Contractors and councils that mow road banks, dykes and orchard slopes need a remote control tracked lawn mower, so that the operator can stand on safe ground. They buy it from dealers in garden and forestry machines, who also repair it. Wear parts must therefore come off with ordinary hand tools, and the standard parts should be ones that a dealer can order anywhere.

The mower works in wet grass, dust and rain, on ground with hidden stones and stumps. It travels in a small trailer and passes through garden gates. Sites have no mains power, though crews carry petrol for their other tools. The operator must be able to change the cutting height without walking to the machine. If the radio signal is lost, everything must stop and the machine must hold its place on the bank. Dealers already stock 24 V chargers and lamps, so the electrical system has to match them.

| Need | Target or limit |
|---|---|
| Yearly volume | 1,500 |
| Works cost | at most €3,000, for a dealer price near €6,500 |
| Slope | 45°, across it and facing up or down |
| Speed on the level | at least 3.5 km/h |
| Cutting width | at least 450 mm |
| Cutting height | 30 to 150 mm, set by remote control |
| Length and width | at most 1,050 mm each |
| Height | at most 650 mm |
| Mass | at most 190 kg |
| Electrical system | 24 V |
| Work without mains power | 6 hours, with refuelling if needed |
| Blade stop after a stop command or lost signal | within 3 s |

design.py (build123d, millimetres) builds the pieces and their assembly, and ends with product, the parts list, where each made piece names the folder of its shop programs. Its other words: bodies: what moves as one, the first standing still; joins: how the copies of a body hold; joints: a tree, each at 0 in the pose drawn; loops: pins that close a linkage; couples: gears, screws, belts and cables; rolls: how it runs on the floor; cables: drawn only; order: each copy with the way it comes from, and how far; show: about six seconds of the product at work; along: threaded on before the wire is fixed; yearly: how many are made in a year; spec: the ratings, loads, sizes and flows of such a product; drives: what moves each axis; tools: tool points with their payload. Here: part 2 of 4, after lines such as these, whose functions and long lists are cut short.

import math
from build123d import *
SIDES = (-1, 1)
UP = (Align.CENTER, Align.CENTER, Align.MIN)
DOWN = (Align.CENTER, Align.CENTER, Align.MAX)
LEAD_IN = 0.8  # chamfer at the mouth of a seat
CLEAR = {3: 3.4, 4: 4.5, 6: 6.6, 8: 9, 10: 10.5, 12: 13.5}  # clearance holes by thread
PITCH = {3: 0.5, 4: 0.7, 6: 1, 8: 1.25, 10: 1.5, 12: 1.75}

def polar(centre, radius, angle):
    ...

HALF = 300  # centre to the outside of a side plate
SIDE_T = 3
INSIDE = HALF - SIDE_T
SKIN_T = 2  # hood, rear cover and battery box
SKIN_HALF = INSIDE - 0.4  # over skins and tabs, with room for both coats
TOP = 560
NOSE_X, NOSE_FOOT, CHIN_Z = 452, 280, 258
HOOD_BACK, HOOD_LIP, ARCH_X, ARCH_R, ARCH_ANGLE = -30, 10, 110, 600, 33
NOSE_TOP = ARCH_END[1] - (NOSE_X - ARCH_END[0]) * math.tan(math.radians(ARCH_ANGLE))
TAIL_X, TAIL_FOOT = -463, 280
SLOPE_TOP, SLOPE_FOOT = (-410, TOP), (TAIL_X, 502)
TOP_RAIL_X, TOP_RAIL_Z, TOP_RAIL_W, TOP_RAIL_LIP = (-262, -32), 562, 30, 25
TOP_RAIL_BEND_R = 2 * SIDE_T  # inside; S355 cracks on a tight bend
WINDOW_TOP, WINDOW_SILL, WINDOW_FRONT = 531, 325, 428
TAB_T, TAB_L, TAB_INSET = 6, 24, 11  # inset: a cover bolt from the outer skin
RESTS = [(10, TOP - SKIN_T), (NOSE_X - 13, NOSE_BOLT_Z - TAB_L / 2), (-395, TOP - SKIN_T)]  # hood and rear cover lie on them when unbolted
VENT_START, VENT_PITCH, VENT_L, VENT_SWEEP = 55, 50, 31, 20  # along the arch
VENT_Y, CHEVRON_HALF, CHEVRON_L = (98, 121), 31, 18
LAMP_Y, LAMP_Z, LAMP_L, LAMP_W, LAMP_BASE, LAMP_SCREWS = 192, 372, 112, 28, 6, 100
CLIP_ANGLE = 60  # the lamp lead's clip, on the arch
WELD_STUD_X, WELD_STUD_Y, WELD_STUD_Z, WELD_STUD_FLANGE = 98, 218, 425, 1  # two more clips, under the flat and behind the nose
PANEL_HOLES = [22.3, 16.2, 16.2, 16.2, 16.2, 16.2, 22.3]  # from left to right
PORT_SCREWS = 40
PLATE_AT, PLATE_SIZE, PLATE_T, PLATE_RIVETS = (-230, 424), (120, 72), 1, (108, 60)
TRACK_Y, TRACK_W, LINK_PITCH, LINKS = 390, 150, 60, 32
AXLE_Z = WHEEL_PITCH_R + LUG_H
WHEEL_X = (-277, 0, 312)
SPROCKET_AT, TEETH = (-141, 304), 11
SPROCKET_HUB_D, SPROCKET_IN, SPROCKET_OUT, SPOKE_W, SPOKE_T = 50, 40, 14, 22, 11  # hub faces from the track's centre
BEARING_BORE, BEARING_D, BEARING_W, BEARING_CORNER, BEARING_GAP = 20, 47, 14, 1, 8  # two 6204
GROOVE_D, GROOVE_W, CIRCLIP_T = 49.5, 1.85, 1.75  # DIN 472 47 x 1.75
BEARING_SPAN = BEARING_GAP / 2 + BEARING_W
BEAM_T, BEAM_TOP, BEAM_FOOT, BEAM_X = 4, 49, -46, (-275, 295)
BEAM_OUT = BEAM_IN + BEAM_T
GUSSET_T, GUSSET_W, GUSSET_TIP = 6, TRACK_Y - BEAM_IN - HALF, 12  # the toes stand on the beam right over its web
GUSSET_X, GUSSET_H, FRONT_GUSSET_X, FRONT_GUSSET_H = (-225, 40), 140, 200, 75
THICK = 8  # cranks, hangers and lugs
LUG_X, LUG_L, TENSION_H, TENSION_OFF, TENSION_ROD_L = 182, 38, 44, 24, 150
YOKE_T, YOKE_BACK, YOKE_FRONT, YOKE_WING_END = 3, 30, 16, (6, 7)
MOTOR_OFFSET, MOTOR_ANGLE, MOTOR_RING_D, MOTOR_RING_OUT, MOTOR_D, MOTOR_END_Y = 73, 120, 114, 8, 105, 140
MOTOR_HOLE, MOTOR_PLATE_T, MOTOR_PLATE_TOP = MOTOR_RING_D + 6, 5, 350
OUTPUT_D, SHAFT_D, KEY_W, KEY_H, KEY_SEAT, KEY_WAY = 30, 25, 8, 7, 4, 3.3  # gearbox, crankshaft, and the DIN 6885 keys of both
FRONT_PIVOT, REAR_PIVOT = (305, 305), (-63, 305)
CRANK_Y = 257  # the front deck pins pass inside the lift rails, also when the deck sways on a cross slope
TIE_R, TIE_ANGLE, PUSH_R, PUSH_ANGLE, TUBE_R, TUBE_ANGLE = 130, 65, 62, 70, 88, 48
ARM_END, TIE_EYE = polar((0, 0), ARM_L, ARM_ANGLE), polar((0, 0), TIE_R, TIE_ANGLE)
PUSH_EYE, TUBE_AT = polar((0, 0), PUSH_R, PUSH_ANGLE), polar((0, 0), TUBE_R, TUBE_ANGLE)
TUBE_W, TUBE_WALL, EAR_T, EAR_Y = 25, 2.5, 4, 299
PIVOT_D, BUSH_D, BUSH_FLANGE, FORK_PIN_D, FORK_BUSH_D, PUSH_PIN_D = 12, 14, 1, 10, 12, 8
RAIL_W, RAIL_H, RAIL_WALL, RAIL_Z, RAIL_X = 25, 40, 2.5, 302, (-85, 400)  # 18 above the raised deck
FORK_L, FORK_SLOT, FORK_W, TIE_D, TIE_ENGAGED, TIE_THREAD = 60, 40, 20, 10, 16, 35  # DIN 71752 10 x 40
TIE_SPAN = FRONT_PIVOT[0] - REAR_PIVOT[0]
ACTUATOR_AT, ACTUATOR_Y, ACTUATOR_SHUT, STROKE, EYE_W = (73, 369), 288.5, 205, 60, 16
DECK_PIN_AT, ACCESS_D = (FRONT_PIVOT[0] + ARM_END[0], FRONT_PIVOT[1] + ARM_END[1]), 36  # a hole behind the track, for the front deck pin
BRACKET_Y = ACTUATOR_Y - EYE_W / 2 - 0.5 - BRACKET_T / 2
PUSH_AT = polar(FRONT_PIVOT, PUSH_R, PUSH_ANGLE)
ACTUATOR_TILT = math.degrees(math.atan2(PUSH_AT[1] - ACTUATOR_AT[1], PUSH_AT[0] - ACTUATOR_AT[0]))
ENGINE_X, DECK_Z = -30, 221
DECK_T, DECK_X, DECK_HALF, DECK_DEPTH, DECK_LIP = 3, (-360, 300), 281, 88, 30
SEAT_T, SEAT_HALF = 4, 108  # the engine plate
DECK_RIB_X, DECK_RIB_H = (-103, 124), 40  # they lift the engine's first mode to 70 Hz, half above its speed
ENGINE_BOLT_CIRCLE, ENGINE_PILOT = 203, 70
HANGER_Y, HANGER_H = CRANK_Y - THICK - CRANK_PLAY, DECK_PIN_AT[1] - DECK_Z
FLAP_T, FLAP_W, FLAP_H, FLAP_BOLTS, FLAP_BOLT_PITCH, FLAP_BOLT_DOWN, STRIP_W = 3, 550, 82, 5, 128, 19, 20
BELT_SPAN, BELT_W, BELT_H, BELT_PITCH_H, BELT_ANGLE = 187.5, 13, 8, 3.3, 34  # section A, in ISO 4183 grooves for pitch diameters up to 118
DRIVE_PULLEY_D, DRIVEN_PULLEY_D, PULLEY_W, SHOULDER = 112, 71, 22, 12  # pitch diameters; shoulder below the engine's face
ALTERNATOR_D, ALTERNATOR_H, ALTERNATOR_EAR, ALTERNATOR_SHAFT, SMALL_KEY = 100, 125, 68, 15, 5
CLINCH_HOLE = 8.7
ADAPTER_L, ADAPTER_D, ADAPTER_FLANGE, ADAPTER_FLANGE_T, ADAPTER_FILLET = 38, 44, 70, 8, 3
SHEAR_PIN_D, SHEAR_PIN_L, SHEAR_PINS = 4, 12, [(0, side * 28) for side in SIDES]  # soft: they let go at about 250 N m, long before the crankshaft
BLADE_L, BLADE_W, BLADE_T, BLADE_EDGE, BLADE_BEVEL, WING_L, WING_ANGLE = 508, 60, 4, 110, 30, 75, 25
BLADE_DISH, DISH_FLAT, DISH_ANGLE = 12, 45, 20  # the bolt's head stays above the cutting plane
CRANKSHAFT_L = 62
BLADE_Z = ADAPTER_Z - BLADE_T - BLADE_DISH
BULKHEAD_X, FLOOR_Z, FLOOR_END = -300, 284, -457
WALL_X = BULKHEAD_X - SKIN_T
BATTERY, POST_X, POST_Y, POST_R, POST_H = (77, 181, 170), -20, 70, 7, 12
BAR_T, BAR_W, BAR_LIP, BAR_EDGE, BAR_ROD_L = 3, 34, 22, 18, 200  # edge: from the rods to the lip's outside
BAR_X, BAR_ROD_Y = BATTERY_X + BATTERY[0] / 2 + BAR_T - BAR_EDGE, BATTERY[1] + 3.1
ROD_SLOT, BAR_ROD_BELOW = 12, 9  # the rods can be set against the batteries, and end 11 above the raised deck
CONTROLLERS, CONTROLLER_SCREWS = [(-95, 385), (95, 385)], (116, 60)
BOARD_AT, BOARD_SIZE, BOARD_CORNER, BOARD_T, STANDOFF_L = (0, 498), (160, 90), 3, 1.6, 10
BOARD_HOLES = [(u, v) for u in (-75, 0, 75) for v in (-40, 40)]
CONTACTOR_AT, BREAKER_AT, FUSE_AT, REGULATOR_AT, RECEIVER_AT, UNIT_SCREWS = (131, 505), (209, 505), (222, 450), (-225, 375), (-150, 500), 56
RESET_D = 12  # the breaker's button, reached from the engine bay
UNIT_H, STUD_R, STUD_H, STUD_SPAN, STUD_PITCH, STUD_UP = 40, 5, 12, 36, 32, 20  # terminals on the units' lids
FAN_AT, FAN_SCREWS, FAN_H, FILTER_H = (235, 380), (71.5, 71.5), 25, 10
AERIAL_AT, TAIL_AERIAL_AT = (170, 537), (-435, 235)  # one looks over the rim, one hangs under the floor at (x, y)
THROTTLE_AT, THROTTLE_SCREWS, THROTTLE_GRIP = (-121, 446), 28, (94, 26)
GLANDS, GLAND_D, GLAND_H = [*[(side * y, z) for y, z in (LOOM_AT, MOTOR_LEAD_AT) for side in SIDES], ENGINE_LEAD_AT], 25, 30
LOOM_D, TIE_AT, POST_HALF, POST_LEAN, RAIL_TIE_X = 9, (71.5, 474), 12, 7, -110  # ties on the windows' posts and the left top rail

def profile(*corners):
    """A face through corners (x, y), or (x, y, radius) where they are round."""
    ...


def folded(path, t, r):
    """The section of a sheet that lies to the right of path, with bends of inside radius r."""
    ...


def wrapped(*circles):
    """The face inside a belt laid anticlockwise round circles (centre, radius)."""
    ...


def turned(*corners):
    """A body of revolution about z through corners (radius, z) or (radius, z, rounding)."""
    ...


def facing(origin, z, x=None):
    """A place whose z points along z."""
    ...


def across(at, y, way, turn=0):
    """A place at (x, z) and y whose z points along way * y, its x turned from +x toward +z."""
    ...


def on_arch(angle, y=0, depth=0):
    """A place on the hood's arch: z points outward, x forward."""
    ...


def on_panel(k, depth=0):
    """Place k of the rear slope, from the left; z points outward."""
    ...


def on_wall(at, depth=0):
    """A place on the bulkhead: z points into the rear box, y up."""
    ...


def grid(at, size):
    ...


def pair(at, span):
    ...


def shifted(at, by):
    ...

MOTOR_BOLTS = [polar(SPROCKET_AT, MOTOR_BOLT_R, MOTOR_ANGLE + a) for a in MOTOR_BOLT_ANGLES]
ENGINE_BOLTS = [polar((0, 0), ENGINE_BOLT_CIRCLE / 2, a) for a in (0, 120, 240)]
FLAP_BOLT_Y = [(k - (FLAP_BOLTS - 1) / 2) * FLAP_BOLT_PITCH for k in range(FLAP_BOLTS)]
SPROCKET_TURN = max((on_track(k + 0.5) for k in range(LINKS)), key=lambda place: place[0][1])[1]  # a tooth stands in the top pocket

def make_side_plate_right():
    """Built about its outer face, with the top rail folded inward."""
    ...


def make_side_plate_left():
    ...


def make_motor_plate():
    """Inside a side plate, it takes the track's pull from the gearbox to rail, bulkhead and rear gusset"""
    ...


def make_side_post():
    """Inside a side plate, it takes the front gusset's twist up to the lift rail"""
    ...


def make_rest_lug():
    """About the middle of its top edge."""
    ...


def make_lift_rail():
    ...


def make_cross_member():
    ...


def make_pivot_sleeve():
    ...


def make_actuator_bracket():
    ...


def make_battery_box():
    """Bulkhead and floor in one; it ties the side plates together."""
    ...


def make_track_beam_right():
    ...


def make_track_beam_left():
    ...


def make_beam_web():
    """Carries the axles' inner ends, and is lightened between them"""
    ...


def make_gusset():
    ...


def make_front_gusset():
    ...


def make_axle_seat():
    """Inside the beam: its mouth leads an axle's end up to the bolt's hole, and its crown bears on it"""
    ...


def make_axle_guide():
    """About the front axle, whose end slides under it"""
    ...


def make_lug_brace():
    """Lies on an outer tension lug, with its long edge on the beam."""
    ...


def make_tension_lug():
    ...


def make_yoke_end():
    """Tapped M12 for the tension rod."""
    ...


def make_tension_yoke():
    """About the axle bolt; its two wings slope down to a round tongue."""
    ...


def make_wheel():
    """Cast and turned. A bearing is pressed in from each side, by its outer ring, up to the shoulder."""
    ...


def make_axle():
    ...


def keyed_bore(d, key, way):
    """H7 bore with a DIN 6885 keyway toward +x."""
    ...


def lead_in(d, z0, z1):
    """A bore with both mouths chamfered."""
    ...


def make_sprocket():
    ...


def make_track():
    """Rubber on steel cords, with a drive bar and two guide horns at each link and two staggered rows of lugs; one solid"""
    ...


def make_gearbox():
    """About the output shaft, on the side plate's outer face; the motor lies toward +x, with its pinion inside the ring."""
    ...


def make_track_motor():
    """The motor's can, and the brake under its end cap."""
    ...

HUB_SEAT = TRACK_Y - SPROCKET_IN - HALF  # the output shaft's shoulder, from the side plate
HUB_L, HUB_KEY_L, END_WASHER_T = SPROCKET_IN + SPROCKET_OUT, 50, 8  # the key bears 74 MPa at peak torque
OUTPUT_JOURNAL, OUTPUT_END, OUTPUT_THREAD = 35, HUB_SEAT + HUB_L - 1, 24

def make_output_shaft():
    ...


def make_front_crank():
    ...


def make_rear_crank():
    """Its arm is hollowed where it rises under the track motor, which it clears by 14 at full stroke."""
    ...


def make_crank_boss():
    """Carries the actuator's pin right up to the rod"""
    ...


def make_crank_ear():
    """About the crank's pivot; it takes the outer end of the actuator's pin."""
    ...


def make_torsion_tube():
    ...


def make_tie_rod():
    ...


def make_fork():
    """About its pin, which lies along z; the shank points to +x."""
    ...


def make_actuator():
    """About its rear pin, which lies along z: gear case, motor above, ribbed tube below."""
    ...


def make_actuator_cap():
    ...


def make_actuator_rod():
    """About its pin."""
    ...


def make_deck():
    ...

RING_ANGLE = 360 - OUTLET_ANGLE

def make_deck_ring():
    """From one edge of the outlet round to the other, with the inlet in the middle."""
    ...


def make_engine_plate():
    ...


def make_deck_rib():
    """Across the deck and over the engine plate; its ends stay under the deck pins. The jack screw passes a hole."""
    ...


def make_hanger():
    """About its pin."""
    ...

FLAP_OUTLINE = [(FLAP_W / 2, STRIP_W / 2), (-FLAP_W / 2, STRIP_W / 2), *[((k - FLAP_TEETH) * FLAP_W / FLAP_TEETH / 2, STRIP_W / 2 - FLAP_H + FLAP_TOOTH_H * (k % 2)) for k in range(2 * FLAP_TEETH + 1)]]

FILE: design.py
def make_flap():
    """About its row of bolts; the lower edge is toothed."""
    with BuildPart() as flap:
        with BuildSketch():
            Polygon(*FLAP_OUTLINE, align=None)
            with Locations(*[(y, 0) for y in FLAP_BOLT_Y]):
                Circle(CLEAR[6] / 2, mode=Mode.SUBTRACT)
        extrude(amount=FLAP_T)
    return flap.part


def make_flap_strip():
    with BuildPart() as strip:
        with BuildSketch():
            RectangleRounded(FLAP_W, STRIP_W, 3)
            with Locations(*[(y, 0) for y in FLAP_BOLT_Y]):
                Circle(CLEAR[6] / 2, mode=Mode.SUBTRACT)
        extrude(amount=DECK_T)
    return strip.part


GROOVE_DEPTH = 12


def groove_half(depth):
    """Half the width of a V-groove, at a depth below the rim."""
    return BELT_W / 2 - depth * math.tan(math.radians(BELT_ANGLE / 2))


def pulley(pitch_d, bore, key, way):
    r, middle = pitch_d / 2 + BELT_PITCH_H, PULLEY_W / 2
    half = [(r - GROOVE_DEPTH, groove_half(GROOVE_DEPTH)), (r, groove_half(0)), (r, middle - 1), (r - 1, middle), (0, middle)]
    with BuildPart() as wheel:
        add(turned(*half, *[(x, -z) for x, z in half[::-1]]))
        add(lead_in(bore, -middle, middle), mode=Mode.SUBTRACT)
        extrude(keyed_bore(bore, key, way), amount=middle, both=True, mode=Mode.SUBTRACT)
    return wheel.part


def make_engine_pulley():
    return pulley(DRIVE_PULLEY_D, SHAFT_D, KEY_W, KEY_WAY)


SMALL_KEY_SEAT, SMALL_KEY_WAY, SMALL_KEY_L = 3, 2.3, 16


def make_alternator_pulley():
    return pulley(DRIVEN_PULLEY_D, ALTERNATOR_SHAFT, SMALL_KEY, SMALL_KEY_WAY)


def make_belt():
    r = DRIVE_PULLEY_D / 2 + BELT_PITCH_H
    circles = [((0, 0), DRIVE_PULLEY_D / 2), ((-BELT_SPAN, 0), DRIVEN_PULLEY_D / 2)]
    with BuildPart() as belt:
        with BuildSketch(Plane.XZ):
            Polygon((r, -groove_half(0)), (r, groove_half(0)), (r - BELT_H, groove_half(BELT_H)), (r - BELT_H, -groove_half(BELT_H)), align=None)
        sweep(path=wrapped(*circles).wire())
    return belt.part


ADAPTER_RELIEF_D, ADAPTER_RELIEF_W, ADAPTER_PILOT = 33, 3, SHAFT_D - 2
ADAPTER_POINT = ADAPTER_FLANGE_T - ADAPTER_PILOT / 2 * math.tan(math.radians(20))  # where the drill's point ends


def make_blade_adapter():
    """The blade's seat is z = 0. The bore is blind, so that solid steel backs the blade under its bolt; the keyway runs out in a groove."""
    r, flange, floor, bore, relief = ADAPTER_D / 2, ADAPTER_FLANGE / 2, ADAPTER_FLANGE_T, SHAFT_D / 2, ADAPTER_RELIEF_D / 2
    with BuildPart() as adapter:
        add(turned((0, 0), (flange - 1, 0), (flange, 1), (flange, floor - 1), (flange - 1, floor), (r, floor, ADAPTER_FILLET), (r, ADAPTER_L - 1), (r - 1, ADAPTER_L),
                   (bore + LEAD_IN, ADAPTER_L), (bore, ADAPTER_L - LEAD_IN), (bore, floor + ADAPTER_RELIEF_W), (relief, floor + ADAPTER_RELIEF_W), (relief, floor), (ADAPTER_PILOT / 2, floor), (0, ADAPTER_POINT)))
        with BuildSketch(Plane.XY.offset(floor)):
            add(keyed_bore(SHAFT_D, KEY_W, KEY_WAY))
        extrude(amount=ADAPTER_L, mode=Mode.SUBTRACT)
        Cylinder(CLEAR[10] / 2, floor, align=UP, mode=Mode.SUBTRACT)
        with Locations(*SHEAR_PINS):
            Cylinder(SHEAR_PIN_D / 2, floor, align=UP, mode=Mode.SUBTRACT)
    return adapter.part


BLADE_TIP = math.sqrt(BLADE_L ** 2 - BLADE_W ** 2) / 2  # the corners sweep the cutting width
WING_TIP, WING_OUT, WING_W, BLADE_BEND_R, BLADE_LAND = 246, 8, 20, 8, 0.5
BLADE_BORE = 10.3  # the middle bolt centres the blade


def blade_blank():
    """Lies along y and turns clockwise seen from above: at +y the edge faces +x, and the wing trails behind the blade's full width."""
    half, root, wing_start = BLADE_W / 2, -BLADE_W / 2 - WING_OUT, WING_TIP - WING_L
    dish_end = DISH_FLAT + BLADE_DISH / math.tan(math.radians(DISH_ANGLE))
    flat = dish_end + 20
    with BuildPart() as end:
        with BuildSketch(Plane.YZ):
            add(folded([(flat, 0), (dish_end, 0), (DISH_FLAT, BLADE_DISH), (0, BLADE_DISH)], BLADE_T, BLADE_BEND_R))
        extrude(amount=half, both=True)
        with BuildSketch():
            add(profile((half, flat), (half, BLADE_TIP), (root, WING_TIP), (root, wing_start), (-half, wing_start - 14, 25), (-half, flat)))
        extrude(amount=BLADE_T)
        with BuildSketch(Plane.XZ.offset(-wing_start)):
            add(folded([(root, 0), (root - 4, 0), polar((root - 4, 0), WING_W, 180 - WING_ANGLE)], BLADE_T, BLADE_BEND_R))
        extrude(amount=-WING_L)
    with BuildPart() as blade:
        with PolarLocations(0, 2):
            add(end.part)
        Cylinder(BLADE_BORE / 2, BLADE_DISH + BLADE_T, align=UP, mode=Mode.SUBTRACT)
        with Locations(*SHEAR_PINS):
            Cylinder(SHEAR_PIN_D / 2 + 0.15, BLADE_DISH + BLADE_T, align=UP, mode=Mode.SUBTRACT)
    return blade.part


def make_blade():
    run = (BLADE_T - BLADE_LAND) / math.tan(math.radians(BLADE_BEVEL))
    with BuildPart() as bevel:
        with BuildSketch(Plane.XZ.offset(BLADE_EDGE - BLADE_TIP)):
            Polygon((BLADE_W / 2, BLADE_LAND), (BLADE_W / 2, BLADE_T), (BLADE_W / 2 - run, BLADE_T), align=None)
        extrude(amount=-BLADE_EDGE)
    with BuildPart() as blade:
        add(blade_blank())
        with PolarLocations(0, 2):
            add(bevel.part, mode=Mode.SUBTRACT)
    return blade.part


# Engine, about the middle of its mounting face

CASE_TOP, SHROUD_TOP, ENGINE_H, FILLER_AT, HANDLE_ANGLE = 140, 218, 252, (-98, 80), 223
CRANK_KEY_L, CRANK_KEY_Z = 45, -36.5
SOLENOID_X, SOLENOID_Z = -112, 105
THROTTLE_ENTRY_ANGLE, THROTTLE_ENTRY_Z = 245, 120  # where the Bowden cable meets the crankcase


def make_engine():
    """Sump, crankcase, finned cylinder and head, with carburettor, exhaust stub and the flywheel brake's solenoid."""
    with BuildPart() as engine:
        with BuildSketch():
            for at in ENGINE_BOLTS:
                SlotCenterPoint((at[0] / 2, at[1] / 2), at, 26)
        extrude(amount=20)
        with Locations((SOLENOID_X, 0, SOLENOID_Z)):
            Box(35, 30, 46, align=(Align.MIN, Align.CENTER, Align.CENTER))
        add(turned((0, -6), (ENGINE_PILOT / 2, -6), (ENGINE_PILOT / 2, 0), (78, 0), (88, 52), (94, 52), (94, 62), (90, 62), (86, CASE_TOP), (0, CASE_TOP)))
        with BuildSketch(Plane.YZ.offset(70)):
            with Locations((0, 90)):
                RectangleRounded(80, 76, 20)
        extrude(amount=170)
        for x in range(100, 205, 13):
            with BuildSketch(Plane.YZ.offset(x)):
                with Locations((0, 90)):
                    RectangleRounded(116, 100, 14)
            extrude(amount=4)
        with BuildSketch(Plane.YZ.offset(212)):
            with Locations((0, 90)):
                RectangleRounded(104, 96, 18)
        extrude(amount=46, taper=8)
        with BuildSketch(Plane.XZ.offset(-140)):
            with Locations((150, 108)):
                Circle(18)
        extrude(amount=105)
        with BuildSketch(Plane.XZ.offset(110)):
            with Locations((173, 94)):
                Circle(14)
        extrude(amount=-75)
        with Locations((0, 0, -6)):
            Cylinder(15.05, CASE_TOP, align=UP, mode=Mode.SUBTRACT)
        with Locations(*ENGINE_BOLTS):
            Cylinder(4, 20, align=UP, mode=Mode.SUBTRACT)
    return engine.part


def make_engine_shroud():
    """Fan shroud and fuel tank."""
    with BuildPart() as shroud:
        with BuildSketch(Plane.XY.offset(CASE_TOP)):
            add(profile((-146, -122, 55), (70, -132, 130), (228, -62, 40), (228, 62, 40), (70, 132, 130), (-146, 122, 55)))
        extrude(amount=SHROUD_TOP - CASE_TOP)
        fillet(shroud.edges().group_by(Axis.Z)[-1], 26)
        with Locations((*FILLER_AT, SHROUD_TOP + 4)):
            Cylinder(23, 30, align=DOWN)
    return shroud.part


def make_recoil_starter():
    """Slotted cover, cord guide and pull handle."""
    with BuildPart() as starter:
        with BuildSketch(Plane.XY.offset(SHROUD_TOP)):
            add(wrapped(((0, 0), 92), ((160, 0), 42)))
        extrude(amount=ENGINE_H - SHROUD_TOP)
        fillet(starter.edges().group_by(Axis.Z)[-1], 18)
        with BuildSketch(Plane.XY.offset(ENGINE_H)):
            with PolarLocations(54, 20):
                SlotOverall(32, 6)
        extrude(amount=-6, mode=Mode.SUBTRACT)
        add(turned((0, ENGINE_H), (34, ENGINE_H), (32, ENGINE_H + 2), (0, ENGINE_H + 2)))  # the badge's boss
        with Locations(Rot(0, 0, HANDLE_ANGLE) * facing((80, 0, SHROUD_TOP + 17), (1, 0, 0))):
            Cylinder(10, 60, align=UP)
        with BuildSketch(Plane(Rot(0, 0, HANDLE_ANGLE) * Pos(0, 0, SHROUD_TOP + 6))):
            add(profile((126, -14), (140, -42, 5), (152, -42, 5), (158, 0, 80), (152, 42, 5), (140, 42, 5), (126, 14)))
        extrude(amount=22)
    return starter.part


def make_fuel_cap():
    with BuildPart() as cap:
        add(turned((0, 0), (29, 0), (29, 26, 4), (0, 28)))
        with PolarLocations(30, 12):
            Cylinder(3, 30, align=UP, mode=Mode.SUBTRACT)
    return cap.part


def make_air_filter():
    with BuildPart() as housing:
        with Locations((95, 172, 150)):
            Box(160, 64, 120)
        chamfer(housing.edges().group_by(Axis.Y)[-1], 18)
        fillet(housing.edges().filter_by(Axis.Y), 10)
    return housing.part


def make_silencer():
    with BuildPart() as silencer:
        with Locations((125, -155, 90)):
            Box(140, 90, 92)
        fillet(silencer.edges(), 14)
        with BuildSketch(Plane.XZ.offset(200)):
            with Locations((125, 90)):
                with GridLocations(18, 16, 6, 4):
                    Circle(4.5)
        extrude(amount=-3, mode=Mode.SUBTRACT)  # its guard
        with BuildSketch(Plane.YZ.offset(195)):
            with Locations((-155, 78)):
                Circle(12)
                Circle(10, mode=Mode.SUBTRACT)
        extrude(amount=12)
    return silencer.part


def make_crankshaft():
    r = SHAFT_D / 2 - 0.01
    with BuildPart() as shaft:
        add(turned((0, CASE_TOP - 6.1), (15, CASE_TOP - 6.1), (15, -SHOULDER), (r, -SHOULDER), (r, 1 - CRANKSHAFT_L), (r - 1, -CRANKSHAFT_L), (5, -CRANKSHAFT_L), (5, 30 - CRANKSHAFT_L), (0, 30 - CRANKSHAFT_L)))
        with BuildSketch(Plane((SHAFT_D / 2 - KEY_SEAT, 0, CRANK_KEY_Z), x_dir=(0, 0, 1), z_dir=(1, 0, 0))):
            SlotOverall(CRANK_KEY_L, KEY_W)
        extrude(amount=KEY_H, mode=Mode.SUBTRACT)
    return shaft.part


def make_throttle_lever():
    """About its foot on the bulkhead, x forward and y up. Housing and friction-held lever as one"""
    with BuildPart() as lever:
        extrude(profile((0, -22), (30, -46, 10), (85, -46, 12), (85, -18, 12), (32, -18, 8), (12, 0, 10), (12, 22, 5), (0, 22)), amount=9, both=True)
        extrude(wrapped(((68, -32), 8), (THROTTLE_GRIP, 6)), amount=2, both=True)
        with Locations(THROTTLE_GRIP):
            add(turned((0, -25), (9, -25, 3), (9, 25, 3), (0, 25)))
        with BuildSketch(Plane.YZ):
            with Locations(*pair((0, 0), THROTTLE_SCREWS)):
                Circle(2)
        extrude(amount=10, mode=Mode.SUBTRACT)
    return lever.part


ROTOR_R, STATOR_Z = 30, (38, 82)


def make_alternator():
    r, (foot, top) = ALTERNATOR_D / 2, STATOR_Z
    with BuildPart() as alternator:
        add(turned((0, -6), (20, -6), (20, 0), (r, 0), (r, foot), (r - 2, foot), (r - 2, top), (r, top), (r, ALTERNATOR_H, 10), (0, ALTERNATOR_H)))
        with BuildSketch():
            SlotCenterToCenter(2 * ALTERNATOR_EAR, 22, rotation=90)
        extrude(amount=20)
        with Locations((0, 0, 90)):
            with PolarLocations(r, 16):
                Box(8, 7, 22, align=UP, mode=Mode.SUBTRACT)  # cooling slots
        with Locations((0, 0, -6)):
            Cylinder(10.05, ALTERNATOR_H - 6, align=UP, mode=Mode.SUBTRACT)
        with Locations((0, 0, foot - 0.1)):
            Cylinder(ROTOR_R + 0.5, top - foot + 0.2, align=UP, mode=Mode.SUBTRACT)
        with Locations(*[(0, side * ALTERNATOR_EAR) for side in SIDES]):
            Cylinder(4.25, 20, align=UP, mode=Mode.SUBTRACT)
    return alternator.part


def make_alternator_rotor():
    r, seat = ALTERNATOR_SHAFT / 2 - 0.01, -SHOULDER - PULLEY_W + 1
    with BuildPart() as rotor:
        add(turned((0, ALTERNATOR_H - 12.1), (10, ALTERNATOR_H - 12.1), (10, -SHOULDER), (r, -SHOULDER), (r, seat), (6, seat), (6, seat - 15), (5, seat - 16), (0, seat - 16)))
        with Locations((0, 0, STATOR_Z[0])):
            Cylinder(ROTOR_R, STATOR_Z[1] - STATOR_Z[0], align=UP)
        with BuildSketch(Plane((ALTERNATOR_SHAFT / 2 - SMALL_KEY_SEAT, 0, -SHOULDER - PULLEY_W / 2), x_dir=(0, 0, 1), z_dir=(1, 0, 0))):
            SlotOverall(SMALL_KEY_L, SMALL_KEY)
        extrude(amount=SMALL_KEY, mode=Mode.SUBTRACT)
    return rotor.part


# Covers


def vent_faces(k):
    """Row k of the hood's vents about its middle, x forward: a slanted slot each side of a chevron."""
    start = -(VENT_L + VENT_SWEEP) / 2
    length = VENT_L if k == 3 else CHEVRON_L
    with BuildSketch() as vents:
        for side in SIDES:
            inner, outer = (side * y for y in VENT_Y)
            Polygon((start, inner), (start + VENT_L, inner), (-start, outer), (start + VENT_SWEEP, outer), align=None)
        half, sweep_back = (CHEVRON_HALF - 4, VENT_SWEEP) if k == 3 else (CHEVRON_HALF, VENT_SWEEP + 4)
        tip = start - 6 * (k == 3)
        Polygon((tip, 0), (tip + sweep_back, -half), (tip + sweep_back + length, -half), (tip + length, 0), (tip + sweep_back + length, half), (tip + sweep_back, half), align=None)
        fillet(vents.vertices(), 0.8)
    return vents.sketch


def make_hood():
    crown = ARCH_X + ARCH_R * math.tan(math.radians(ARCH_ANGLE / 2))
    inner_crown = ARCH_X + (ARCH_R - SKIN_T) * math.tan(math.radians(ARCH_ANGLE / 2))
    inner_nose = NOSE_TOP - SKIN_T * math.tan(math.radians((90 - ARCH_ANGLE) / 2))
    with BuildPart() as hood:
        with BuildSketch(Plane.XZ):
            add(profile((HOOD_BACK, TOP - HOOD_LIP), (HOOD_BACK, TOP, 2 * SKIN_T), (crown, TOP, ARCH_R), (NOSE_X, NOSE_TOP, 2 * SKIN_T), (NOSE_X, NOSE_FOOT), (NOSE_X - SKIN_T, NOSE_FOOT),
                        (NOSE_X - SKIN_T, inner_nose, SKIN_T), (inner_crown, TOP - SKIN_T, ARCH_R - SKIN_T), (HOOD_BACK + SKIN_T, TOP - SKIN_T, SKIN_T), (HOOD_BACK + SKIN_T, TOP - HOOD_LIP)))
        extrude(amount=SKIN_HALF, both=True)
        for k in range(4):
            along = VENT_START + (VENT_L + VENT_SWEEP) / 2 + k * VENT_PITCH
            with BuildSketch(on_arch(90 - math.degrees(along / ARCH_R))):
                add(vent_faces(k))
            extrude(amount=-3 * SKIN_T, mode=Mode.SUBTRACT)
        with Locations(on_arch(CLIP_ANGLE)):
            Cylinder(CLEAR[4] / 2, 3 * SKIN_T, mode=Mode.SUBTRACT)
        with BuildSketch(Plane.YZ.offset(NOSE_X)):
            with Locations(*[(side * LAMP_Y, LAMP_Z) for side in SIDES]):
                Circle(5)
                with GridLocations(LAMP_SCREWS, 1, 2, 1):
                    Circle(CLEAR[4] / 2)
        extrude(amount=-SKIN_T, mode=Mode.SUBTRACT)
    return hood.part

def make_rear_cover():
    lip = BULKHEAD_X + SKIN_T + 0.5
    with BuildPart() as cover:
        with BuildSketch(Plane.XZ):
            add(folded([(TAIL_X, TAIL_FOOT), SLOPE_FOOT, SLOPE_TOP, (lip, TOP), (lip, TOP - 16)], SKIN_T, SKIN_T))
        extrude(amount=SKIN_HALF, both=True)
        for k, d in enumerate(PANEL_HOLES):
            with Locations(on_panel(k)):
                Cylinder(d / 2, 3 * SKIN_T, mode=Mode.SUBTRACT)
        with Locations(*[on_panel(6) * Pos(0, side * PORT_SCREWS / 2) for side in SIDES]):
            Cylinder(CLEAR[4] / 2, 3 * SKIN_T, mode=Mode.SUBTRACT)
        with BuildSketch(Plane.YZ.offset(TAIL_X)):
            with Locations(*grid(PLATE_AT, PLATE_RIVETS)):
                Circle(1.6)
        extrude(amount=SKIN_T, mode=Mode.SUBTRACT)
    return cover.part


def make_cover_tab():
    """About its M6 thread; the edge toward +x is welded to the skin."""
    with BuildPart() as tab:
        with BuildSketch():
            add(profile((TAB_INSET - SKIN_T, -TAB_L / 2), (TAB_INSET - SKIN_T, TAB_L / 2), (-10, TAB_L / 2, 8), (-10, -TAB_L / 2, 8)))
            Circle(3, mode=Mode.SUBTRACT)
        extrude(amount=TAB_T / 2, both=True)
    return tab.part


def make_rating_plate():
    with BuildPart() as plate:
        with BuildSketch():
            RectangleRounded(*PLATE_SIZE, 3)
            with Locations(*grid((0, 0), PLATE_RIVETS)):
                Circle(1.6, mode=Mode.SUBTRACT)
        extrude(amount=PLATE_T)
    return plate.part


def make_battery_bar():
    """An angle over the batteries' front edge"""
    with BuildPart() as bar:
        with BuildSketch(Plane.XZ):
            add(folded([(BAR_EDGE - BAR_W, BAR_T), (BAR_EDGE, BAR_T), (BAR_EDGE, BAR_T - BAR_LIP)], BAR_T, BAR_T))
        extrude(amount=BAR_ROD_Y + 14, both=True)
        with BuildSketch():
            with Locations(*[(0, side * BAR_ROD_Y) for side in SIDES]):
                SlotOverall(ROD_SLOT, CLEAR[6], rotation=90)
        extrude(amount=BAR_T, mode=Mode.SUBTRACT)
    return bar.part


# Electrics


def make_control_board():
    with BuildPart() as board:
        with BuildSketch():
            RectangleRounded(*BOARD_SIZE, BOARD_CORNER)
            with Locations(*BOARD_HOLES):
                Circle(1.6, mode=Mode.SUBTRACT)
        extrude(amount=BOARD_T)
    return board.part


def make_battery():
    with BuildPart() as battery:
        Box(*BATTERY, align=UP)
        fillet(battery.edges(), 4)
        with Locations(*[(POST_X, side * POST_Y, BATTERY[2]) for side in SIDES]):
            Cylinder(POST_R, POST_H, align=UP)
    return battery.part


def wall_unit(size, screws, studs=()):
    """A box on the bulkhead with tapped feet; studs: terminals (x, y) on its lid."""
    with BuildPart() as unit:
        Box(*size, align=UP)
        fillet(unit.edges().filter_by(Axis.Z), 4)
        if studs:
            with Locations(*[(x, y, size[2]) for x, y in studs]):
                Cylinder(STUD_R, STUD_H, align=UP)
        with Locations(*screws):
            Cylinder(2, 10, align=UP, mode=Mode.SUBTRACT)
    return unit.part


CONTROLLER_SIZE, CONTACTOR_SIZE, BREAKER_SIZE, REGULATOR_SIZE, RECEIVER_SIZE = (130, 76, UNIT_H), (68, 50, UNIT_H), (68, 40, UNIT_H), (72, 76, UNIT_H), (68, 30, 15)
UNIT_FEET = pair((0, 0), UNIT_SCREWS)
CONTROLLER_STUDS = {name: k * STUD_PITCH for name, k in (("M+", -1.5), ("M-", -0.5), ("B+", 0.5), ("B-", 1.5))}


def finned(size, screws, studs, edges, depth):
    """edges: the sides of the lid that have fins, so far in."""
    with BuildPart() as unit:
        add(wall_unit(size, screws, studs))
        with Locations(*[(0, edge * size[1] / 2, size[2]) for edge in edges]):
            with GridLocations(8, 1, size[0] // 8 - 2, 1):
                Box(4.5, 2 * depth, 12, align=DOWN, mode=Mode.SUBTRACT)
    return unit.part


def make_controller():
    """Four studs in a row; the brake's socket lies between the motor's two, the signal socket between the battery's."""
    with BuildPart() as controller:
        add(finned(CONTROLLER_SIZE, grid((0, 0), CONTROLLER_SCREWS), [(x, 0) for x in CONTROLLER_STUDS.values()], SIDES, 24))
        for x, width in ((-STUD_PITCH, 10), (STUD_PITCH, 16)):
            with Locations((x, 0, UNIT_H)):
                Box(7, width, 2, align=UP)
    return controller.part


def make_regulator():
    return finned(REGULATOR_SIZE, UNIT_FEET, [(0, STUD_UP), *pair((0, 0), STUD_SPAN)], [-1], 27)


def make_contactor():
    return wall_unit(CONTACTOR_SIZE, UNIT_FEET, pair((0, 0), STUD_SPAN))


def make_breaker():
    with BuildPart() as breaker:
        add(wall_unit(BREAKER_SIZE, UNIT_FEET, pair((0, 0), STUD_SPAN)))
        add(turned((0, 0), (0, -9), (RESET_D / 2, -9, 3), (RESET_D / 2, 0)))
    return breaker.part


def make_charge_fuse():
    return wall_unit((68, 24, UNIT_H), UNIT_FEET, pair((0, 0), STUD_SPAN))


def make_receiver():
    return wall_unit(RECEIVER_SIZE, UNIT_FEET)


def make_fan():
    """Frame and rotor as one"""
    with BuildPart() as fan:
        with BuildSketch():
            RectangleRounded(80, 80, 4)
            Circle(38, mode=Mode.SUBTRACT)
            Circle(17)
            with PolarLocations(27, 7):
                Rectangle(26, 9, rotation=20)
            with Locations(*grid((0, 0), FAN_SCREWS)):
                Circle(CLEAR[4] / 2, mode=Mode.SUBTRACT)
        extrude(amount=FAN_H)
    return fan.part


def make_fan_filter():
    """The grille alone, without the foam mat behind it"""
    with BuildPart() as grille:
        with BuildSketch():
            RectangleRounded(84, 84, 5)
            with GridLocations(1, 9, 1, 7):
                SlotOverall(72, 6, mode=Mode.SUBTRACT)
            with Locations(*grid((0, 0), FAN_SCREWS)):
                Circle(CLEAR[4] / 2, mode=Mode.SUBTRACT)
        extrude(amount=FILTER_H)
    return grille.part


def make_aerial():
    """Its socket stands along z; the rod, a quarter wave long, points to -y."""
    with BuildPart() as aerial:
        add(turned((0, -10), (3, -10), (3, 0), (5, 0), (5, 10), (4.5, 11), (4.5, 31, 2), (0, 31)))
        with Locations(facing((0, 0, 25), (0, -1, 0))):
            add(turned((0, 0), (4, 0), (3.5, 28, 3), (0, 28)))
    return aerial.part


def make_lamp():
    with BuildPart() as lamp:
        with BuildSketch():
            RectangleRounded(LAMP_L, LAMP_W, 11)
            with GridLocations(LAMP_SCREWS, 1, 2, 1):
                Circle(CLEAR[4] / 2, mode=Mode.SUBTRACT)
        extrude(amount=LAMP_BASE)
        Cylinder(4.5, 6, align=DOWN)  # the lead's sleeve
        add(make_lamp_lens(), mode=Mode.SUBTRACT)
    return lamp.part


def make_lamp_lens():
    """Its rim is potted in the lamp's base."""
    with BuildPart() as lens:
        with BuildSketch(Plane.XY.offset(LAMP_BASE - 3)):
            RectangleRounded(90, 24, 8)
        extrude(amount=1.5)
        with BuildSketch(Plane.XY.offset(LAMP_BASE - 3)):
            RectangleRounded(88, 22, 7)
        extrude(amount=9)
        fillet(lens.edges().group_by(Axis.Z)[-1], 3)
        with Locations((0, 0, LAMP_BASE + 6)):
            with GridLocations(13, 1, 6, 1):
                Cone(5, 2.5, 1.5, align=UP)
    return lens.part


def panel_device(d, head, head_h, face, depth):
    """A threaded barrel for a round hole; face: its button or window."""
    return turned((0, -depth), (d / 2 - 1, -depth), (d / 2 - 1, -14), (d / 2, -14), (d / 2, 0), (head / 2, 0), (head / 2, head_h - 0.8), (head / 2 - 0.8, head_h),
                  (face / 2 + 0.4, head_h), (face / 2 + 0.4, head_h - 0.6), (face / 2, head_h - 0.6), (face / 2, head_h + 0.3), (0, head_h + 0.3))


SWITCH_DEPTH = 26


def make_switch():
    return panel_device(16, 18, 2, 12, SWITCH_DEPTH)


def make_charge_lamp():
    return panel_device(16, 18, 2.5, 9, SWITCH_DEPTH)


def make_battery_display():
    return panel_device(22, 30, 12, 23, SWITCH_DEPTH)


def make_blanking_plug():
    return turned((0, -8), (8, -8), (8, 0), (10, 0), (10, 1.2), (8, 2), (0, 2))


def make_charging_port():
    """Flange, socket and hinged flap."""
    with BuildPart() as port:
        with BuildSketch():
            RectangleRounded(32, 30, 4)
            SlotCenterToCenter(PORT_SCREWS, 12, rotation=90)
            with GridLocations(1, PORT_SCREWS, 1, 2):
                Circle(CLEAR[4] / 2, mode=Mode.SUBTRACT)
        extrude(amount=3)
        with BuildSketch(Plane.XY.offset(3)):
            RectangleRounded(30, 28, 5)
        extrude(amount=6)
        with Locations(Location((15, 0, 7), (90, 0, 0))):
            Cylinder(3.5, 22)
        Cylinder(11, SWITCH_DEPTH, align=DOWN)
    return port.part


def make_gland():
    """Body and dome nut as one, without the rubber insert that grips one or two leads"""
    bore = 8.9
    with BuildPart() as gland:
        add(turned((bore, -9), (GLAND_D / 2, -9), (GLAND_D / 2, 0), (14.4, 0), (14.4, GLAND_H, 5), (bore, GLAND_H)))
        for z, height in ((1, 6), (8, 11)):
            with Locations((0, 0, z)):
                add(hexagon(30, height, GLAND_D))
    return gland.part


def make_cable_tie():
    """Round a window's post and the loom behind it; y points inward from the plate's outer face."""
    with BuildPart() as tie:
        with BuildSketch():
            for wall, mode in ((1.2, Mode.ADD), (0, Mode.SUBTRACT)):
                add(profile((-POST_HALF - wall, -wall, 0.3 + wall), (POST_HALF + wall, -wall, 0.3 + wall), (POST_HALF + wall, SIDE_T + wall / 2), (0, SIDE_T + LOOM_D + 2 + 1.3 * wall, LOOM_D / 2 + wall),
                            (-POST_HALF - wall, SIDE_T + wall / 2)), mode=mode)
        extrude(amount=1.8, both=True)
        with Locations((POST_HALF + 2.8, SIDE_T)):
            Box(4.4, 6, 6)
    return tie.part


def make_rail_tie():
    """Round a top rail and the loom in it, through the window; x points inward from the plate's outer face."""
    lip, corner = TOP_RAIL_Z - TOP_RAIL_LIP, TOP_RAIL_BEND_R + SIDE_T
    with BuildPart() as tie:
        with BuildSketch():
            for wall, mode in ((1.2, Mode.ADD), (0, Mode.SUBTRACT)):
                add(profile((-wall, WINDOW_TOP - wall, 0.1 + wall), (SIDE_T + wall / 10, WINDOW_TOP - wall), (TOP_RAIL_W + wall, lip - 0.8 * wall, 0.1 + wall),
                            (TOP_RAIL_W + wall, TOP_RAIL_Z + wall, corner + wall), (-wall, TOP_RAIL_Z + wall, corner + wall)), mode=mode)
        extrude(amount=1.8, both=True)
        with Locations((TOP_RAIL_W + 3, lip + 10)):
            Box(4.4, 6, 6)
    return tie.part


CLIP_OFF, CLIP_T, CLIP_R = 10, 1.2, 2
PLUG_X, PLUG_D, PLUG_Z = (20, 65), 12, TOP - 9  # the lamp lead's plug


def make_lead_clip():
    """A P-clip about its screw; the lead runs along y."""
    with BuildPart() as clip:
        with BuildSketch(Plane.XZ):
            with Locations((-CLIP_OFF, CLIP_R + CLIP_T)):
                Circle(CLIP_R + CLIP_T)
            add(profile((-CLIP_OFF, 0), (5, 0), (5, 2 * CLIP_T), (-CLIP_OFF, 2 * CLIP_T)))
            with Locations((-CLIP_OFF, CLIP_R + CLIP_T)):
                Circle(CLIP_R, mode=Mode.SUBTRACT)
        extrude(amount=5, both=True)
        Cylinder(CLEAR[4] / 2, 6 * CLIP_T, mode=Mode.SUBTRACT)
    return clip.part


def make_lamp_plug():
    """Both halves, mated."""
    r, length = PLUG_D / 2, PLUG_X[1] - PLUG_X[0]
    return turned((0, 0), (3, 0), (r - 1, 10), (r - 1, 18), (r, 18), (r, length - 18), (r - 1, length - 18), (r - 1, length - 10), (3, length), (0, length))


# Standard parts

FLANGE_HEADS = {6: (10, 6.6, 14.2), 8: (13, 8.1, 18), 10: (15, 9.2, 22.3), 12: (18, 12, 26)}  # across flats, height, flange


def hexagon(flats, height, bore=0):
    with BuildPart() as body:
        with BuildSketch():
            RegularPolygon(flats / 2, 6, major_radius=False)
            if bore:
                Circle(bore / 2, mode=Mode.SUBTRACT)
        extrude(amount=height)
        Cone(0.475 * flats + 1.732 * height, 0.475 * flats, height, align=UP, mode=Mode.INTERSECT)
    return body.part


def shank(d, length):
    return turned((0, 0), (d / 2, 0), (d / 2, 0.6 * PITCH[d] - length), (d / 2 - 0.6 * PITCH[d], -length), (0, -length))


def make_flange_nut(d):
    """DIN 6923, as high as its thread is wide; without its teeth"""
    flats, _, flange = FLANGE_HEADS[d]
    with BuildPart() as nut:
        add(hexagon(flats, d, d))
        add(turned((d / 2, 0), (flange / 2, 0), (flange / 2, 1.2), (flats / 2 - 0.2, 2.4), (d / 2, 2.4)))
    return nut.part


def make_lock_nut():
    """M4, with a nylon insert."""
    with BuildPart() as nut:
        add(hexagon(7, 3.2, 4))
        add(turned((2, 3.2), (3.3, 3.2), (2.8, 5), (2, 5)))
    return nut.part


def make_flange_bolt(d, length):
    flats, height, flange = FLANGE_HEADS[d]
    with BuildPart() as bolt:
        add(hexagon(flats, height))
        add(turned((0, 0), (flange / 2, 0), (flange / 2, 1.2), (flats / 2 - 0.2, 2.4), (0, 2.4)))
        add(shank(d, length))
    return bolt.part


def make_carriage_bolt():
    """DIN 603 M8 x 40."""
    with BuildPart() as bolt:
        add(turned((0, 0), (10, 0), (10, 0.6), (5, 4.5, 8), (0, 4.5)))
        Box(8, 8, 5, align=DOWN)
        add(shank(8, 40))
    return bolt.part


def make_clinch_nut():
    return turned((3, -0.9), (CLINCH_HOLE / 2, -0.9), (CLINCH_HOLE / 2, 0), (5.5, 0), (5.5, 4), (3, 4))


def make_shear_pin():
    r, length = SHEAR_PIN_D / 2, SHEAR_PIN_L
    return turned((0, 0), (r - 0.4, 0), (r, 0.4), (r, length - 0.4), (r - 0.4, length), (0, length))


def make_hex_bolt(d, length, flats, height):
    with BuildPart() as bolt:
        add(hexagon(flats, height))
        add(shank(d, length))
    return bolt.part


def make_pan_screw(d, length, head, height):
    with BuildPart() as screw:
        add(turned((0, 0), (head / 2, 0), (head / 2, 0.4 * height), (0.3 * head, height), (0, height)))
        add(shank(d, length))
        with Locations((0, 0, height)):
            Box(0.5 * head, 0.2 * d, 0.6 * height, align=DOWN, mode=Mode.SUBTRACT)
            Box(0.2 * d, 0.5 * head, 0.6 * height, align=DOWN, mode=Mode.SUBTRACT)
    return screw.part


BUTTON_HEADS = {6: (10.5, 3.3, 4), 8: (14, 4.4, 5)}  # ISO 7380: head, its height, socket across flats


def make_button_screw(d, length):
    head, height, flats = BUTTON_HEADS[d]
    with BuildPart() as screw:
        add(turned((0, 0), (head / 2, 0), (head / 2, 0.5), (0.42 * head, 0.58 * height), (0.25 * head, height), (0, height)))
        add(shank(d, length))
        with BuildSketch(Plane.XY.offset(1)):
            RegularPolygon(flats / 2, 6, major_radius=False)
        extrude(amount=height, mode=Mode.SUBTRACT)
    return screw.part


def make_ring(bore, outside, height):
    return turned((bore / 2, 0), (outside / 2, 0), (outside / 2, height), (bore / 2, height))


def make_bearing_ring(seat, race):
    """The seat's two corners are rounded; balls, cage and seals are left out"""
    return turned((seat / 2, 0, BEARING_CORNER), (race / 2, 0), (race / 2, BEARING_W), (seat / 2, BEARING_W, BEARING_CORNER))


def make_threaded_rod(d, length):
    return turned((0, 0), (d / 2, 0), (d / 2, 0.6 - length), (d / 2 - 0.6, -length), (0, -length))


PIN_SIZES = {8: (14, 3, 2, 3.5), 10: (18, 4, 3.2, 4.5), 12: (20, 4, 3.2, 5.5)}  # ISO 2341: head, its height, cross hole, hole to end
CLIP_WIRE = {8: 1.8, 10: 2.5, 12: 2.5}


def make_clevis_pin(d, length):
    head, height, hole, end = PIN_SIZES[d]
    r = d / 2 - 0.03
    with BuildPart() as pin:
        add(turned((0, -length), (r - 0.7, -length), (r, 1.8 - length), (r, 0), (head / 2, 0), (head / 2, height - 1), (head / 2 - 1, height), (0, height)))
        with Locations(Location((0, 0, end - length), (0, 90, 0))):
            Cylinder(hole / 2, 2 * d, mode=Mode.SUBTRACT)
    return pin.part


def make_r_clip(pin):
    """On a pin along z; the straight leg lies on x."""
    d = CLIP_WIRE[pin]
    grip, loop, bend, y = (pin + d) / 2 + 0.05, 2.4 * d, 2 * d, 3.2 * d
    x = math.sqrt((grip + bend) ** 2 - y ** 2)
    back = -x - math.sqrt((bend + loop) ** 2 - (y - loop) ** 2)
    f, g, tip = loop / (loop + bend), grip / (grip + bend), pin / 2 + 3 * d
    with BuildPart() as clip:
        with BuildLine() as wire:
            Line((tip, 0), (back, 0))
            a = TangentArc((back, 0), (back + f * (-x - back), loop + f * (y - loop)), tangent=(-1, 0))
            b = TangentArc(a @ 1, (-g * x, g * y), tangent=a % 1)
            c = TangentArc(b @ 1, (g * x, g * y), tangent=b % 1)
            TangentArc(c @ 1, (x + 0.77 * bend, y - 0.64 * bend), tangent=c % 1)
        with BuildSketch(Plane((tip, 0, 0), z_dir=(-1, 0, 0))):
            Circle(d / 2)
        sweep(path=wire.line)
    return clip.part


def make_bush(bore, seat, length, flange):
    """0.06 larger than its reamed seat."""
    inner, outer, end = bore / 2 + 0.05, seat / 2 + 0.03, BUSH_FLANGE - length
    return turned((inner, end), (outer - 0.3, end), (outer, end + 0.5), (outer, 0), (flange / 2, 0), (flange / 2, BUSH_FLANGE), (inner, BUSH_FLANGE))


def make_circlip():
    outer = GROOVE_D / 2
    with BuildPart() as ring:
        with BuildSketch():
            Circle(outer)
            with Locations((0, -0.9)):
                Circle(outer - 3.5, mode=Mode.SUBTRACT)
            with Locations((0, 3.6 - outer)):
                Rectangle(18, 5.6)
            Circle(outer, mode=Mode.INTERSECT)
            Rectangle(7.3, 2 * outer, align=(Align.CENTER, Align.MAX), mode=Mode.SUBTRACT)
            with Locations(*[(side * 6.2, -20.2) for side in SIDES]):
                Circle(1.25, mode=Mode.SUBTRACT)
        extrude(amount=CIRCLIP_T)
    return ring.part


def make_key(width, height, length):
    with BuildPart() as key:
        with BuildSketch():
            SlotOverall(length, width)
        extrude(amount=height)
    return key.part


def make_weld_stud():
    return turned((0, 0), (2.75, 0), (2.75, WELD_STUD_FLANGE), (2, WELD_STUD_FLANGE), (2, 9.6), (1.6, 10), (0, 10))


def make_rivet():
    grip = SKIN_T + PLATE_T
    return turned((1, 1.3), (3.15, 0.45), (3.15, 0), (1.5, 0), (1.5, -grip), (2.15, -grip - 0.6), (2.15, -grip - 1.4), (1.6, -grip - 3), (1, -grip - 3))


# Places

FLIP = Rot(180, 0, 0)
DECK = Pos(ENGINE_X, 0, DECK_Z)
ENGINE = DECK * Pos(0, 0, SEAT_T)
ALTERNATOR = ENGINE * Pos(-BELT_SPAN, 0, 0)
BLADE = Pos(ENGINE_X, 0, BLADE_Z)
ALTERNATOR_EARS = [(-BELT_SPAN, side * ALTERNATOR_EAR) for side in SIDES]
CONTROLLER_PLACES = [on_wall(at) * Rot(0, 0, turn) for at, turn in zip(CONTROLLERS, (180, 0))]  # both have their motor studs outboard
AERIALS = [on_wall(AERIAL_AT), Pos(*TAIL_AERIAL_AT, FLOOR_Z)]  # inside the rear box
WHEELS = [across((x, AXLE_Z), side * TRACK_Y, side) for side in SIDES for x in WHEEL_X]
BEAM_FACES = [(side * TRACK_Y + way * BEAM_OUT, way) for side in SIDES for way in (side, -side)]  # outer, then inner
FLAPS = [DECK * facing((x - way * DECK_T, 0, -FLAP_BOLT_DOWN), (-way, 0, 0), (0, -way, 0)) for x, way in zip(DECK_X, SIDES)]
LAMPS = [facing((NOSE_X, side * LAMP_Y, LAMP_Z), (1, 0, 0)) for side in SIDES]
WELD_STUDS = [place * FLIP * Rot(0, 0, 90) for place in (Pos(WELD_STUD_X, WELD_STUD_Y, TOP - SKIN_T), Pos(NOSE_X - SKIN_T, WELD_STUD_Y, WELD_STUD_Z) * Rot(0, 90, 0))]
LEAD_CLIPS = [on_arch(CLIP_ANGLE, 0, SKIN_T + 0.1) * FLIP, *[stud * Pos(0, 0, WELD_STUD_FLANGE) for stud in WELD_STUDS]]
PIVOTS = (FRONT_PIVOT, REAR_PIVOT)
CRANK_OUT = CRANK_Y + THICK / 2
# Pins: (x, z), the y under the head, diameter, length, the turn of the clip, and 1 if the head is outward
PIVOT_PINS = [(at, HALF, PIVOT_D, 55, 90, 1) for at in PIVOTS]
DECK_PINS = [(DECK_PIN_AT, CRANK_OUT + BUSH_FLANGE + 0.2, PIVOT_D, 25, 0, 1), (shifted(REAR_PIVOT, ARM_END), HANGER_Y - THICK / 2, PIVOT_D, 25, 180, -1)]
FORK_PINS = [(shifted(at, TIE_EYE), CRANK_Y + FORK_W / 2, FORK_PIN_D, 26, 270, 1) for at in PIVOTS]
EYE_PINS = [(ACTUATOR_AT, HALF, PUSH_PIN_D, 30, 0, 1)]
ROD_PINS = [(PUSH_AT, EAR_Y + EAR_T, PUSH_PIN_D, 55, 0, 1)]


def pins(rows):
    return [across(at, side * y, side * way, turn) for side in SIDES for at, y, _, _, turn, way in rows]


def clips(rows):
    return [across(at, side * (y - way * (length - PIN_SIZES[d][3])), -1, turn) for side in SIDES for at, y, d, length, turn, way in rows]


def key_on(shaft, d, seat, z):
    return shaft * facing((d / 2 - seat, 0, z), (1, 0, 0), (0, 0, 1))


def sprocket_at(side, y):
    return across(SPROCKET_AT, side * y, side, SPROCKET_TURN)


def each(piece, places):
    return [place * piece for place in places]


if __name__ == "__main__":
    m4_nut, m6_nut = make_lock_nut(), make_flange_nut(6)
    big_bush, big_clip, small_clip = make_bush(PIVOT_D, BUSH_D, 9, 20), make_r_clip(PIVOT_D), make_r_clip(PUSH_PIN_D)
    assembly = Compound(children=[
        Pos(0, -HALF, 0) * make_side_plate_right(),  # Side plate right-1
        Pos(0, HALF, 0) * make_side_plate_left(),  # Side plate left-1
        *each(make_motor_plate(), [across((0, 0), side * (INSIDE - MOTOR_PLATE_T / 2), -1) for side in SIDES]),  # Motor plate
        *each(make_side_post(), [across((FRONT_GUSSET_X, 0), side * (INSIDE - GUSSET_T / 2), -1) for side in SIDES]),  # Side post
        *each(make_rest_lug(), [across(at, side * (INSIDE - TAB_T / 2), -1) for side in SIDES for at in RESTS]),  # Rest lug
        *each(make_lift_rail(), [Pos(0, side * (INSIDE - RAIL_W / 2), RAIL_Z) for side in SIDES]),  # Lift rail
        *each(make_cross_member(), [Pos(RAIL_X[1] + RAIL_W / 2, 0, RAIL_Z), Pos(WALL_X - RAIL_W / 2, 0, FLOOR_Z + RAIL_H / 2)]),  # Cross member
        *each(make_pivot_sleeve(), [across(at, side * INSIDE, -side) for side in SIDES for at in PIVOTS]),  # Pivot sleeve
        *each(make_actuator_bracket(), [across(ACTUATOR_AT, side * BRACKET_Y, -1) for side in SIDES]),  # Actuator bracket
        Location() * make_battery_box(),  # Battery box-1
        Pos(0, -TRACK_Y, AXLE_Z) * make_track_beam_right(),  # Track beam right-1
        Pos(0, TRACK_Y, AXLE_Z) * make_track_beam_left(),  # Track beam left-1
        *each(make_beam_web(), [across((0, AXLE_Z), side * (TRACK_Y - BEAM_OUT + BEAM_T / 2), -1) for side in SIDES]),  # Beam web
        *each(make_gusset(), [facing((x, side * HALF, AXLE_Z + BEAM_TOP), (side, 0, 0), (0, side, 0)) for side in SIDES for x in GUSSET_X]),  # Gusset
        *each(make_front_gusset(), [facing((FRONT_GUSSET_X, side * HALF, AXLE_Z + BEAM_TOP), (side, 0, 0), (0, side, 0)) for side in SIDES]),  # Front gusset
        *each(make_axle_seat(), [across((x, AXLE_Z), y - way * 1.5 * BEAM_T, -1) for y, way in BEAM_FACES for x in WHEEL_X[:2]]),  # Axle seat
        *each(make_axle_guide(), [across((WHEEL_X[2], AXLE_Z), y - way * 1.5 * BEAM_T, -1) for y, way in BEAM_FACES]),  # Axle guide
        *each(make_lug_brace(), [facing((LUG_X, y, AXLE_Z + (TENSION_H + BEAM_T) / 2), (0, 0, 1), (way, 0, 0)) for y, way in BEAM_FACES[::2]]),  # Lug brace
        *each(make_tension_lug(), [facing((LUG_X, y, AXLE_Z), (1, 0, 0), (0, 0, -way)) for y, way in BEAM_FACES]),  # Tension lug
        *each(make_tension_yoke(), [across((WHEEL_X[2], AXLE_Z), y, way) for y, way in BEAM_FACES]),  # Tension yoke
        *each(make_yoke_end(), [facing((WHEEL_X[2] - YOKE_BACK - THICK / 2, y, AXLE_Z), (1, 0, 0), (0, 0, -way)) for y, way in BEAM_FACES]),  # Yoke end
        *each(make_threaded_rod(12, TENSION_ROD_L), [facing((WHEEL_X[2] - YOKE_BACK, y + way * TENSION_OFF, AXLE_Z), (1, 0, 0)) for y, way in BEAM_FACES]),  # Tension rod
        *each(hexagon(18, 10.8, 12), [facing((LUG_X + end * THICK / 2, y + way * TENSION_OFF, AXLE_Z), (end, 0, 0)) for end in (1, -1) for y, way in BEAM_FACES]),  # Tension nut
        *each(make_wheel(), WHEELS),  # Wheel
        *each(make_axle(), WHEELS),  # Axle
        *each(make_bearing_ring(BEARING_BORE, 28.6), [wheel * end * Pos(0, 0, BEARING_GAP / 2) for wheel in WHEELS for end in (Location(), FLIP)]),  # Bearing inner ring
        *each(make_bearing_ring(BEARING_D, 29.2), [wheel * end * Pos(0, 0, BEARING_GAP / 2) for wheel in WHEELS for end in (Location(), FLIP)]),  # Bearing outer ring
        *each(make_circlip(), [wheel * end * Pos(0, 0, BEARING_SPAN + 0.05) for wheel in WHEELS for end in (Location(), FLIP)]),  # Circlip
        *each(make_flange_bolt(8, 20), [across((x, AXLE_Z), y + way * YOKE_T * (x == WHEEL_X[2]), way) for y, way in BEAM_FACES for x in WHEEL_X]),  # Axle bolt
        *each(make_track(), [Pos(0, side * TRACK_Y, 0) for side in SIDES]),  # Track
        *each(make_gearbox(), [across(SPROCKET_AT, side * HALF, side, MOTOR_ANGLE) for side in SIDES]),  # Gearbox
        *each(make_track_motor(), [across(SPROCKET_AT, side * HALF, side, MOTOR_ANGLE) for side in SIDES]),  # Track motor
        *each(make_output_shaft(), [sprocket_at(side, HALF) for side in SIDES]),  # Output shaft
        *each(make_button_screw(8, 25), [across(at, side * (INSIDE - MOTOR_PLATE_T), -side) for side in SIDES for at in MOTOR_BOLTS]),  # Motor bolt
        *each(make_key(KEY_W, KEY_H, HUB_KEY_L), [key_on(sprocket_at(side, HALF), OUTPUT_D, KEY_SEAT, (HUB_SEAT + OUTPUT_END) / 2) for side in SIDES]),  # Sprocket key
        *each(make_sprocket(), [sprocket_at(side, TRACK_Y) for side in SIDES]),  # Sprocket
        *each(make_ring(CLEAR[10], 42, END_WASHER_T), [sprocket_at(side, TRACK_Y + SPROCKET_OUT) for side in SIDES]),  # Sprocket washer
        *each(make_flange_bolt(10, 30), [sprocket_at(side, TRACK_Y + SPROCKET_OUT + END_WASHER_T) for side in SIDES]),  # Sprocket bolt
        *each(make_front_crank(), [across(FRONT_PIVOT, side * CRANK_Y, -1) for side in SIDES]),  # Front crank
        *each(make_rear_crank(), [across(REAR_PIVOT, side * CRANK_Y, -1) for side in SIDES]),  # Rear crank
        *each(make_crank_boss(), [across(PUSH_AT, side * CRANK_OUT, side) for side in SIDES]),  # Crank boss
        *each(make_crank_ear(), [across(FRONT_PIVOT, side * (EAR_Y + EAR_T / 2), -1) for side in SIDES]),  # Crank ear

        across(shifted(FRONT_PIVOT, TUBE_AT), 0, -1, TUBE_ANGLE) * make_torsion_tube(),  # Torsion tube-1
        *each(big_bush, [across(shifted(at, eye), side * CRANK_OUT, side) for side in SIDES for at in PIVOTS for eye in ((0, 0), ARM_END)]),  # Crank bush
        *each(make_bush(FORK_PIN_D, FORK_BUSH_D, 7, 18), [across(shifted(at, TIE_EYE), side * CRANK_OUT, side) for side in SIDES for at in PIVOTS]),  # Fork bush
        *each(make_clevis_pin(*PIVOT_PINS[0][2:4]), pins(PIVOT_PINS)),  # Pivot pin
        *each(make_ring(12.1, 18, 1), [across(at, side * (CRANK_Y - THICK / 2 - 0.1), -side) for side in SIDES for at in PIVOTS]),  # Pivot shim
        *each(big_clip, clips(PIVOT_PINS)),  # Pivot clip
        *each(make_clevis_pin(*DECK_PINS[0][2:4]), pins(DECK_PINS)),  # Deck pin
        *each(big_clip, clips(DECK_PINS)),  # Deck clip
        *each(make_tie_rod(), [facing((REAR_PIVOT[0] + TIE_EYE[0] + TIE_SPAN / 2, side * CRANK_Y, REAR_PIVOT[1] + TIE_EYE[1]), (1, 0, 0)) for side in SIDES]),  # Tie rod
        *each(make_fork(), [across(shifted(at, TIE_EYE), side * CRANK_Y, side, turn) for side in SIDES for at, turn in zip(PIVOTS, (180, 0))]),  # Fork
        *each(hexagon(16, 5, 10), [facing((at[0] + TIE_EYE[0] + way * FORK_L, side * CRANK_Y, at[1] + TIE_EYE[1]), (way, 0, 0), (0, 0, 1)) for side in SIDES for at, way in zip(PIVOTS, SIDES)]),  # Fork nut
        *each(make_clevis_pin(*FORK_PINS[0][2:4]), pins(FORK_PINS)),  # Fork pin
        *each(make_r_clip(FORK_PIN_D), clips(FORK_PINS)),  # Fork clip
        *each(make_actuator(), [across(ACTUATOR_AT, side * ACTUATOR_Y, -1, ACTUATOR_TILT) for side in SIDES]),  # Actuator
        *each(make_actuator_cap(), [across(ACTUATOR_AT, side * ACTUATOR_Y, -1, ACTUATOR_TILT) for side in SIDES]),  # Actuator cap
        *each(make_actuator_rod(), [across(PUSH_AT, side * ACTUATOR_Y, -1, ACTUATOR_TILT) for side in SIDES]),  # Actuator rod
        *each(make_clevis_pin(*EYE_PINS[0][2:4]), pins(EYE_PINS)),  # Eye pin
        *each(small_clip, clips(EYE_PINS)),  # Eye clip
        *each(make_clevis_pin(*ROD_PINS[0][2:4]), pins(ROD_PINS)),  # Rod pin
        *each(small_clip, clips(ROD_PINS)),  # Rod clip
        DECK * make_deck(),  # Deck-1
        DECK * Pos(0, 0, -DECK_T) * Rot(0, 0, -RING_ANGLE / 2) * make_deck_ring(),  # Deck ring-1
        DECK * make_engine_plate(),  # Engine plate-1
        *each(make_deck_rib(), [DECK * facing((x, 0, 0), (1, 0, 0)) for x in DECK_RIB_X]),  # Deck rib
        *each(make_hanger(), [across(shifted(at, ARM_END), side * HANGER_Y, -1) for side in SIDES for at in PIVOTS]),  # Hanger
